**Panel union for high-purity gas and vacuum lines**

**Who needs it**
- Builders of gas boxes and tool frames, who take a process line through a wall and couple a pipe on each side.
- Either pipe must come off without disturbing the other or loosening the union from the wall.

**What it must fit**
- Both ends: 1/4 inch male face seal port. Thread 9/16-18 UNF, starting 4.8 mm from the tip; nose 11.4 mm, then at most 12.2 mm up to the thread; raised sealing bead on a 7.85 mm circle, 0.4 mm proud; bore 4.6 mm.
- Metal gasket 11.9 x 5.6 x 0.7 mm, squeezed by 1/8 turn of the coupling nut past finger tight (1/4 turn for copper). Gaskets and coupling nuts are sold separately.
- Each coupling nut needs 15 mm clear behind the bead's crest.
- Wall: stainless sheet or plate, 1.5 to 10 mm, with one plain 15.1 mm hole. The hole need not be gas tight.

**Targets**
- 550 bar at room temperature; vacuum to 1e-9 mbar.
- Helium leak at most 5e-9 std cm³/s per joint.
- Bake-out at 450 °C.
- Nitrogen, argon, hydrogen, silane and dry corrosive gases; wetted surfaces Ra 0.3 µm or smoother, with nothing that traps gas.
- Axis within 0.5 mm of the hole's centre.
- At most 65 mm long and 25 mm across at the widest, as lines run side by side.
- Fitted with hand spanners; must not work loose.

**Business**
- 20,000 a year.
- Premium product: cleanliness and tightness come before cost, but cost is watched.
- We are a fittings maker with general machining, polishing and cleaning. Forgers, foundries, welders, sintering firms, platers, metal stockists and fastener suppliers are within reach.

---

**What the wall and the lines ask for**

The ports are fixed by what couples to them. My freedom lies between them: how the union holds the wall, how it is gripped, and how the passage is made.

Three loads matter. Pressure of 550 bar (55 MPa) works in the bore and out to the sealing ring. On a closed end it pushes on the 7.85 mm circle: 48.4 mm² x 55 MPa = 2.7 kN. The wall fixing adds its clamp force. The coupling nuts add torque, which a spanner on the union has to take, and squeeze each port between its bead and its thread.

**Holding a wall of any thickness through one hole**

A flange with screws is the first idea. Within 25 mm, a 15.1 mm hole leaves 4.95 mm on each side, and an M3 cap head is 5.5 mm wide. It also needs more holes in the wall. A retaining ring in a groove suits only one wall thickness. Clamping the wall with a coupling nut would loosen the union whenever that pipe came off.

So the union has a fixed hexagon in front of the wall and its own jam nut behind. The nut runs on the same 9/16-18 thread as the port, extended towards the wall. Nothing else has to pass the hole, and the coupling nut uses what the jam nut leaves free.

Length needs watching. With hexagon and nut each one thread diameter thick, the stack is 15 + 14.3 + 10 + 14.3 + 15 = 68.6 mm, over the limit. I make the hexagon 7.9 mm, enough for a spanner and for gripping in the lathe, and the nut 6.4 mm. The short end is 15.7 mm and the long end 33 mm, so the union is 56.6 mm long. Behind a 10 mm wall the coupling nut has 33 - 10 - 6.4 = 16.6 mm.

**Width across the flats**

A standard jam nut for this thread is 7/8 inch across flats, which is 25.7 mm across corners and too wide. Going down to 11/16 inch leaves little face on the wall: with a 17.2 mm bearing circle and 0.3 mm of float in the hole, the ring is only 0.75 mm wide at its narrowest. With 3/4 inch (19.05 mm) the corners come to 22.0 mm. The 15 degree corner chamfers leave an 18.8 mm bearing circle, and the ring is at least 1.55 mm wide. Both pieces take this size, so one bar and one spanner size serve both. The nut has to be made here.

**Thin sheet sits where the thread can't**

The thread needs a relief before the hexagon. I turn it to 12.2 mm, below the thread root of about 12.6 mm. But 1.5 mm sheet lies exactly over that relief, and could sit 0.95 mm off centre, against the 0.5 mm radius at the neck's root. I therefore put a 14.5 mm pilot, 0.8 mm long, against the hexagon. It leaves 0.3 mm a side in the hole, and a 45 degree cone leads the wall up onto it.

The pilot must not stop the nut. A nut with a sharp-edged bore of 12.75 mm would land on the cone 1.68 mm from the hexagon and never clamp 1.5 mm sheet. A 90 degree countersink to 14.8 mm clears the cone, and the nut can then come to 0.65 mm. I countersink both faces so the nut works either way round.

Thin sheet also costs thread. I tighten to 20 N m, which gives about 20 / (0.2 x 0.01429) = 7 kN. On 1.5 mm sheet, relief and countersink leave 4.1 mm of engagement at the 13.37 mm pitch line, or 2.9 turns. Taking half that cylinder as metal, 86 mm² carries 81 MPa in shear, against roughly 118 MPa at yield for annealed 316. The short end's 3.2 mm relief would raise this to 98 MPa, so the long end's relief stops 2.5 mm from the hexagon. From the end of the full thread to the pilot's cone there is still 1.8 mm at root depth, about 1.3 pitches, for the threading tool to run out.

The long neck carries clamp and pressure together: 9.7 kN on 100 mm² is 97 MPa. The thread's lead angle is 1.9 degrees, far below a friction angle of about 8.5 degrees, so the nut has no tendency to unwind under steady load.

**The sealing ring**

The bead has a 1 mm radius. An eighth of a turn advances the coupling nut 0.18 mm, so each bead sinks about 0.09 mm into the gasket and makes a contact ring about 0.8 mm wide. With copper and a quarter turn it sinks 0.18 mm, which still leaves 0.22 mm before the gasket meets the flat around the bead. Inside, a 45 degree flare runs tangent from the bead to the bore, so there is no ledge.

The bead narrows towards its crest but is backed by its foot, 6.2 mm inside and 9.45 mm outside. Treated as a free ring, the foot has a hoop stress of 2.53 x 55 = 139 MPa. Annealed 316 yields at about 205 MPa. Along the nose, 4.6 mm inside 11.4 mm, it is 76 MPa.

**One bar, one bore**

Bake-out and corrosive gas point to 316 stainless for both pieces, with no elastomer or plating in the passage. A welded body would put a seam in the gas. Castings and sintered blanks risk pores that leak. A forging would save chips, but every working surface would still be turned, and it needs dies. At 20,000 a year I choose cold drawn hexagon bar: the flats come with the stock, and I accept the chips.

The body starts as a sawn blank. It is gun drilled and reamed right through from one end, 12 diameters deep, so no two holes meet in the middle. Each port is then turned and threaded in one chucking, which keeps bead and thread on one axis. The corner between face and nose has a 0.3 mm radius. Bore, flares and beads are electropolished with the threads and flats masked, so the threads keep their size.

The jam nut is drilled, countersunk and tapped on the end of a fed bar, then parted off. One chucking keeps both faces square to the thread. It is tumbled to take off burrs.

**From bench to wall**

The threads are gauged and the beads inspected, then both pieces are cleaned and passivated. The nut is run onto the long end, where the 12.2 mm collar leads it onto the thread clear of the bead, and the union is capped and bagged. On site the nut comes off, the long end goes through the wall until the hexagon stops, and the nut goes back on and is tightened. Then the lines are coupled. Only bar, caps and bags are bought in.

**Check against the brief**

- Ports: met at both ends; thread, nose, bead and bore are as given.
- Coupling nut room: met; 15.7 mm at the short end, 16.6 mm at the long end behind a 10 mm wall.
- Wall 1.5 to 10 mm: met. The weak spot is the thinnest sheet, with 2.9 turns engaged; from about 2.4 mm the nut has its full 3.5.
- Centring: met, 0.3 mm.
- Length and width: met, 56.6 mm and 22.0 mm.
- 550 bar: calculated stresses stay below yield, but leave out the squeeze of the gasket on each port; to be proof tested with stainless gaskets fitted, as nickel and copper bear less.
- Vacuum and helium leak: to be tested, with each gasket type.
- Bake-out at 450 °C: the steel suits it. Annealed 316 then yields at roughly 115 MPa, or 66 MPa in shear, so on 1.5 mm sheet the thread can give until the clamp has eased from 7 kN to about 86 mm² x 66 MPa = 5.7 kN. This stays open: before release the nut must grow from 6.4 to about 7.8 mm, which lowers the shear to about 61 MPa and still leaves the coupling nut 15.2 mm behind a 10 mm wall. Whether the clamp stays tight is to be tested, above all on 1.5 mm sheet, since hot steel yields sooner and the fewest turns engage there. The user must choose a gasket that bears the heat.
- Wetted finish: turned, reamed and electropolished to an intended Ra 0.25 µm; to be measured.
- No trapped gas: met in the union itself; one straight bore, no blind holes or seams. At each joint a shallow groove between flare and gasket stays open to the bore; how fast it purges is to be tested.
- Either line off alone: met as long as a spanner holds the hexagon, which for the rear line means reaching both sides of the wall.
- Not working loose: to be tested under vibration. Friction under the hexagon resists only about 7 kN x 0.15 x 8.5 mm = 9 N m, so a spanner must hold the hexagon whenever a line is coupled.
- Hand spanners: met; both hexagons are 3/4 inch across flats.
- Gases: 316 suits the dry gases named; each corrosive gas is to be tested.
- Cost: not costed.

One trade-off and one more unsolved risk remain. The beads stand proud and can be scratched once the caps are off; a damaged bead scraps the body. And 316 running on 316 can gall, so the jam nut has to be kept clean and run on by hand before the spanner tightens it. That doesn't protect the thread under the spanner's load: the nut's thread must be silver plated, well away from the gas, and the torque lowered to keep the clamp at 7 kN, as silver cuts friction, unless repeated tightening and baking show that it can stay bare.

design.py (build123d, millimetres) builds the pieces and their assembly, and ends with product, the parts list, where each made piece names the folder of its shop programs. Its other words: bodies: what moves as one, the first standing still; joints: a tree, each at 0 in the pose drawn; stops: copies that meet at the end of a range; order: each copy with the way it comes from, and how far; show: about six seconds of the product at work; stands: false if it is held, hung or bolted down; mounted: what a wall, door or bench holds; comes_out: pulls right out; part_of: the larger machine; yearly: how many are made in a year; spec: the ratings, loads, sizes and flows of such a product.

FILE: design.py
from math import cos, radians, sin, sqrt, tan

from build123d import *


# Both ports are face seal 1/4 male; their lengths count from the crest of the bead.
THREAD_D, PITCH = 14.29, 1.411  # 9/16-18 UNF
BORE_D = 4.6  # one diameter from end to end
BEAD_D, BEAD_R, BEAD_PROUD = 7.85, 1, 0.4  # the long end has the same bead and flare
FLARE_ANGLE = 45
NOSE_D, NOSE_L, NOSE_R = 11.4, 3.1, 0.3  # takes the gasket's retainer
COLLAR_D, COLLAR_L = 12.2, 4.8  # leads the female nut onto the thread
NECK_D, NECK_R = 12.2, 0.5  # thread relief
SHORT_L, SHORT_NECK = 15.7, 3.2
LONG_L, LONG_NECK = 33, 2.5
PILOT_D, PILOT_L = 14.5, 0.8  # centres the body in a 19/32 inch (15.1) panel hole

# Both hexagons are 3/4 inch bar.
HEX_AF, HEX_FACE_D, HEX_CHAMFER_ANGLE = 19.05, 18.8, 15
HEX_T = 7.9
NUT_T, NUT_SINK_D = 6.4, 14.8
NUT_GAP, NUT_TURN = 5.7, 28.5

LENGTH = SHORT_L + HEX_T + LONG_L
HEX_AC = HEX_AF / cos(radians(30))
HEX_CHAMFER = (HEX_AC - HEX_FACE_D) / 2 * tan(radians(HEX_CHAMFER_ANGLE))
BEAD_FOOT_D = BEAD_D + 2 * sqrt(BEAD_R**2 - (BEAD_R - BEAD_PROUD) ** 2)
FLARE_D = BEAD_D - 2 * BEAD_R * cos(radians(FLARE_ANGLE))  # the flare is tangent to the bead
FLARE_TOP = BEAD_R * (1 - sin(radians(FLARE_ANGLE)))
FLARE_END = FLARE_TOP + (FLARE_D - BORE_D) / 2 / tan(radians(FLARE_ANGLE))
COLLAR_START = NOSE_L + (COLLAR_D - NOSE_D) / 2  # steps and thread ends are chamfered at 45 degrees
THREAD_START = COLLAR_L + (THREAD_D - COLLAR_D) / 2
RUN_OUT = (THREAD_D - NECK_D) / 2
PILOT_FOOT = PILOT_L + (PILOT_D - NECK_D) / 2  # a cone leads the panel up out of the relief
LEAST_GAP = PILOT_L - (NUT_SINK_D - PILOT_D) / 2  # with no panel, the nut's countersink seats on that cone
PANEL_AT = SHORT_L + HEX_T
NUT_AT = PANEL_AT + NUT_GAP
AXIS_HEIGHT = HEX_AC / 2


def hexagon(thickness):
    """A length of hexagon bar with its corners chamfered on both sides."""
    with BuildPart() as bar:
        with BuildSketch():
            RegularPolygon(HEX_AF / 2, 6, major_radius=False)
        extrude(amount=thickness)
        with BuildSketch(Plane.XZ):
            Polygon((HEX_FACE_D / 2, 0), (HEX_AC / 2, 0), (HEX_AC / 2, HEX_CHAMFER), align=None)
            mirror(about=Plane.XZ.offset(-thickness / 2))
        revolve(axis=Axis.Z, mode=Mode.SUBTRACT)
    return bar.part


def port(length, neck):
    """A male face seal end, from the crest of its bead at z = 0 to the hexagon."""
    with BuildPart() as end:
        with BuildSketch(Plane.XZ):
            with BuildLine():
                Polyline((0, length), (0, FLARE_END), (BORE_D / 2, FLARE_END), (FLARE_D / 2, FLARE_TOP))
                ThreePointArc((FLARE_D / 2, FLARE_TOP), (BEAD_D / 2, 0), (BEAD_FOOT_D / 2, BEAD_PROUD))
                FilletPolyline((BEAD_FOOT_D / 2, BEAD_PROUD), (NOSE_D / 2, BEAD_PROUD), (NOSE_D / 2, NOSE_L), radius=NOSE_R)
                Polyline(
                    (NOSE_D / 2, NOSE_L),
                    (COLLAR_D / 2, COLLAR_START),
                    (COLLAR_D / 2, COLLAR_L),
                    (THREAD_D / 2, THREAD_START),
                    (THREAD_D / 2, length - neck - RUN_OUT),
                    (NECK_D / 2, length - neck),
                    (NECK_D / 2, length - NECK_R),
                )
                RadiusArc((NECK_D / 2, length - NECK_R), (NECK_D / 2 + NECK_R, length), NECK_R)
                Line((NECK_D / 2 + NECK_R, length), (0, length))
            make_face()
        revolve(axis=Axis.Z)
    return end.part


def make_body():
    with BuildPart() as body:
        add(port(SHORT_L, SHORT_NECK))
        with Locations((0, 0, SHORT_L)):
            add(hexagon(HEX_T))
        with Locations(Location((0, 0, LENGTH), (180, 0, 0))):
            add(port(LONG_L, LONG_NECK))
        with BuildSketch(Plane.XZ), Locations((0, PANEL_AT)):
            Polygon((0, 0), (PILOT_D / 2, 0), (PILOT_D / 2, PILOT_L), (NECK_D / 2, PILOT_FOOT), (0, PILOT_FOOT), align=None)
        revolve(axis=Axis.Z)
        Hole(BORE_D / 2)
    return body.part


def make_jam_nut():
    with BuildPart() as nut:
        add(hexagon(NUT_T))
        with Locations(Plane.XY.offset(NUT_T), Plane.YX):
            CounterSinkHole(THREAD_D / 2, NUT_SINK_D / 2, counter_sink_angle=90)
    return nut.part


if __name__ == "__main__":
    lying = Location((0, 0, AXIS_HEIGHT), (0, 90, 0))
    assembly = Compound(children=[
        lying * make_body(),  # Body-1
        lying * Location((0, 0, NUT_AT), (0, 0, NUT_TURN)) * make_jam_nut(),  # Jam nut-1
    ])


def thread(male, start, end):
    return {"male": male, "d": THREAD_D, "pitch": PITCH, "from": [0, 0, start], "to": [0, 0, end]}


def nut_angle(gap):
    """The turn of the jam nut that leaves this gap for the panel."""
    return (gap - NUT_GAP) / PITCH * 360


WORKING_BAR = 550  # at room temperature and less when hot
PANEL_T = 1.5  # a gas box's sheet wall, which is no part of the product; the nut takes 1 to 11

product = {
    "name": "Face seal bulkhead union body, 1/4 inch, with jam nut",
    "yearly": 20000,
    "pieces": {
        "Body": {
            "folder": "body", "material": "stainless steel 316", "finish": "polished stainless steel",  # the flats keep the bar's matt skin, like the nut's
            "threads": [thread(True, COLLAR_L, SHORT_L - SHORT_NECK), thread(True, LENGTH - COLLAR_L, PANEL_AT + LONG_NECK)],
        },
        "Jam nut": {"folder": "jam_nut", "material": "stainless steel 316", "finish": "stainless steel", "threads": [thread(False, 0, NUT_T)]},
    },
    "bodies": {"body": ["Body-1"], "nut": ["Jam nut-1"]},
    "joints": [{
        "name": "clamp", "type": "screw", "on": "body", "moves": "nut", "at": [NUT_AT, 0, AXIS_HEIGHT], "axis": [1, 0, 0],
        "pitch": PITCH, "range": [nut_angle(LEAST_GAP), nut_angle(LONG_L - COLLAR_L)], "comes_out": True,
    }],
    "stops": [{"joint": "clamp", "at": nut_angle(LEAST_GAP), "between": ["Jam nut-1", "Body-1"]}],
    "order": [{"put": ["Body-1"]}, {"put": ["Jam nut-1"], "from": [1, 0, 0], "travel": LONG_L}],
    "show": [
        {"move": {"clamp": nut_angle(LONG_L - COLLAR_L - NUT_T)}, "seconds": 2},
        {"move": {"clamp": nut_angle(PANEL_T)}, "seconds": 3},
        {"move": {"clamp": 0}, "seconds": 1},
    ],
    "stands": False,
    "mounted": ["Body-1"],
    "part_of": "process gas line through the wall of a gas box",
    "spec": {
        "mates": [
            ["Body-1", "face seal 1/4 male", [0, 0, AXIS_HEIGHT], [-1, 0, 0]],
            ["Body-1", "face seal 1/4 male", [LENGTH, 0, AXIS_HEIGHT], [1, 0, 0]],
            ["Body-1", "bulkhead in a 15.1 panel hole", [PANEL_AT, 0, AXIS_HEIGHT], [1, 0, 0]],
        ],
        "vacuum": ["Body-1"], "wetted": ["Body-1"], "meets": ["N2", "Ar", "H2", "SiH4"],
        "mbar": 1e-9, "bar": WORKING_BAR, "bake_c": 450, "range_c": [-40, 537],  # with stainless gaskets; nickel and copper bear less
        "size": [LENGTH, None, None], "grams": 74,
        "flows": [{"of": "nitrogen", "bar": WORKING_BAR, "in": [FLARE_END, 0, AXIS_HEIGHT], "out": [LENGTH - FLARE_END, 0, AXIS_HEIGHT], "bore": BORE_D}],
        "loads": [{"in": "Body-1", "bar": WORKING_BAR}, {"joint": "clamp", "newton_metres": 20}],
    },
}
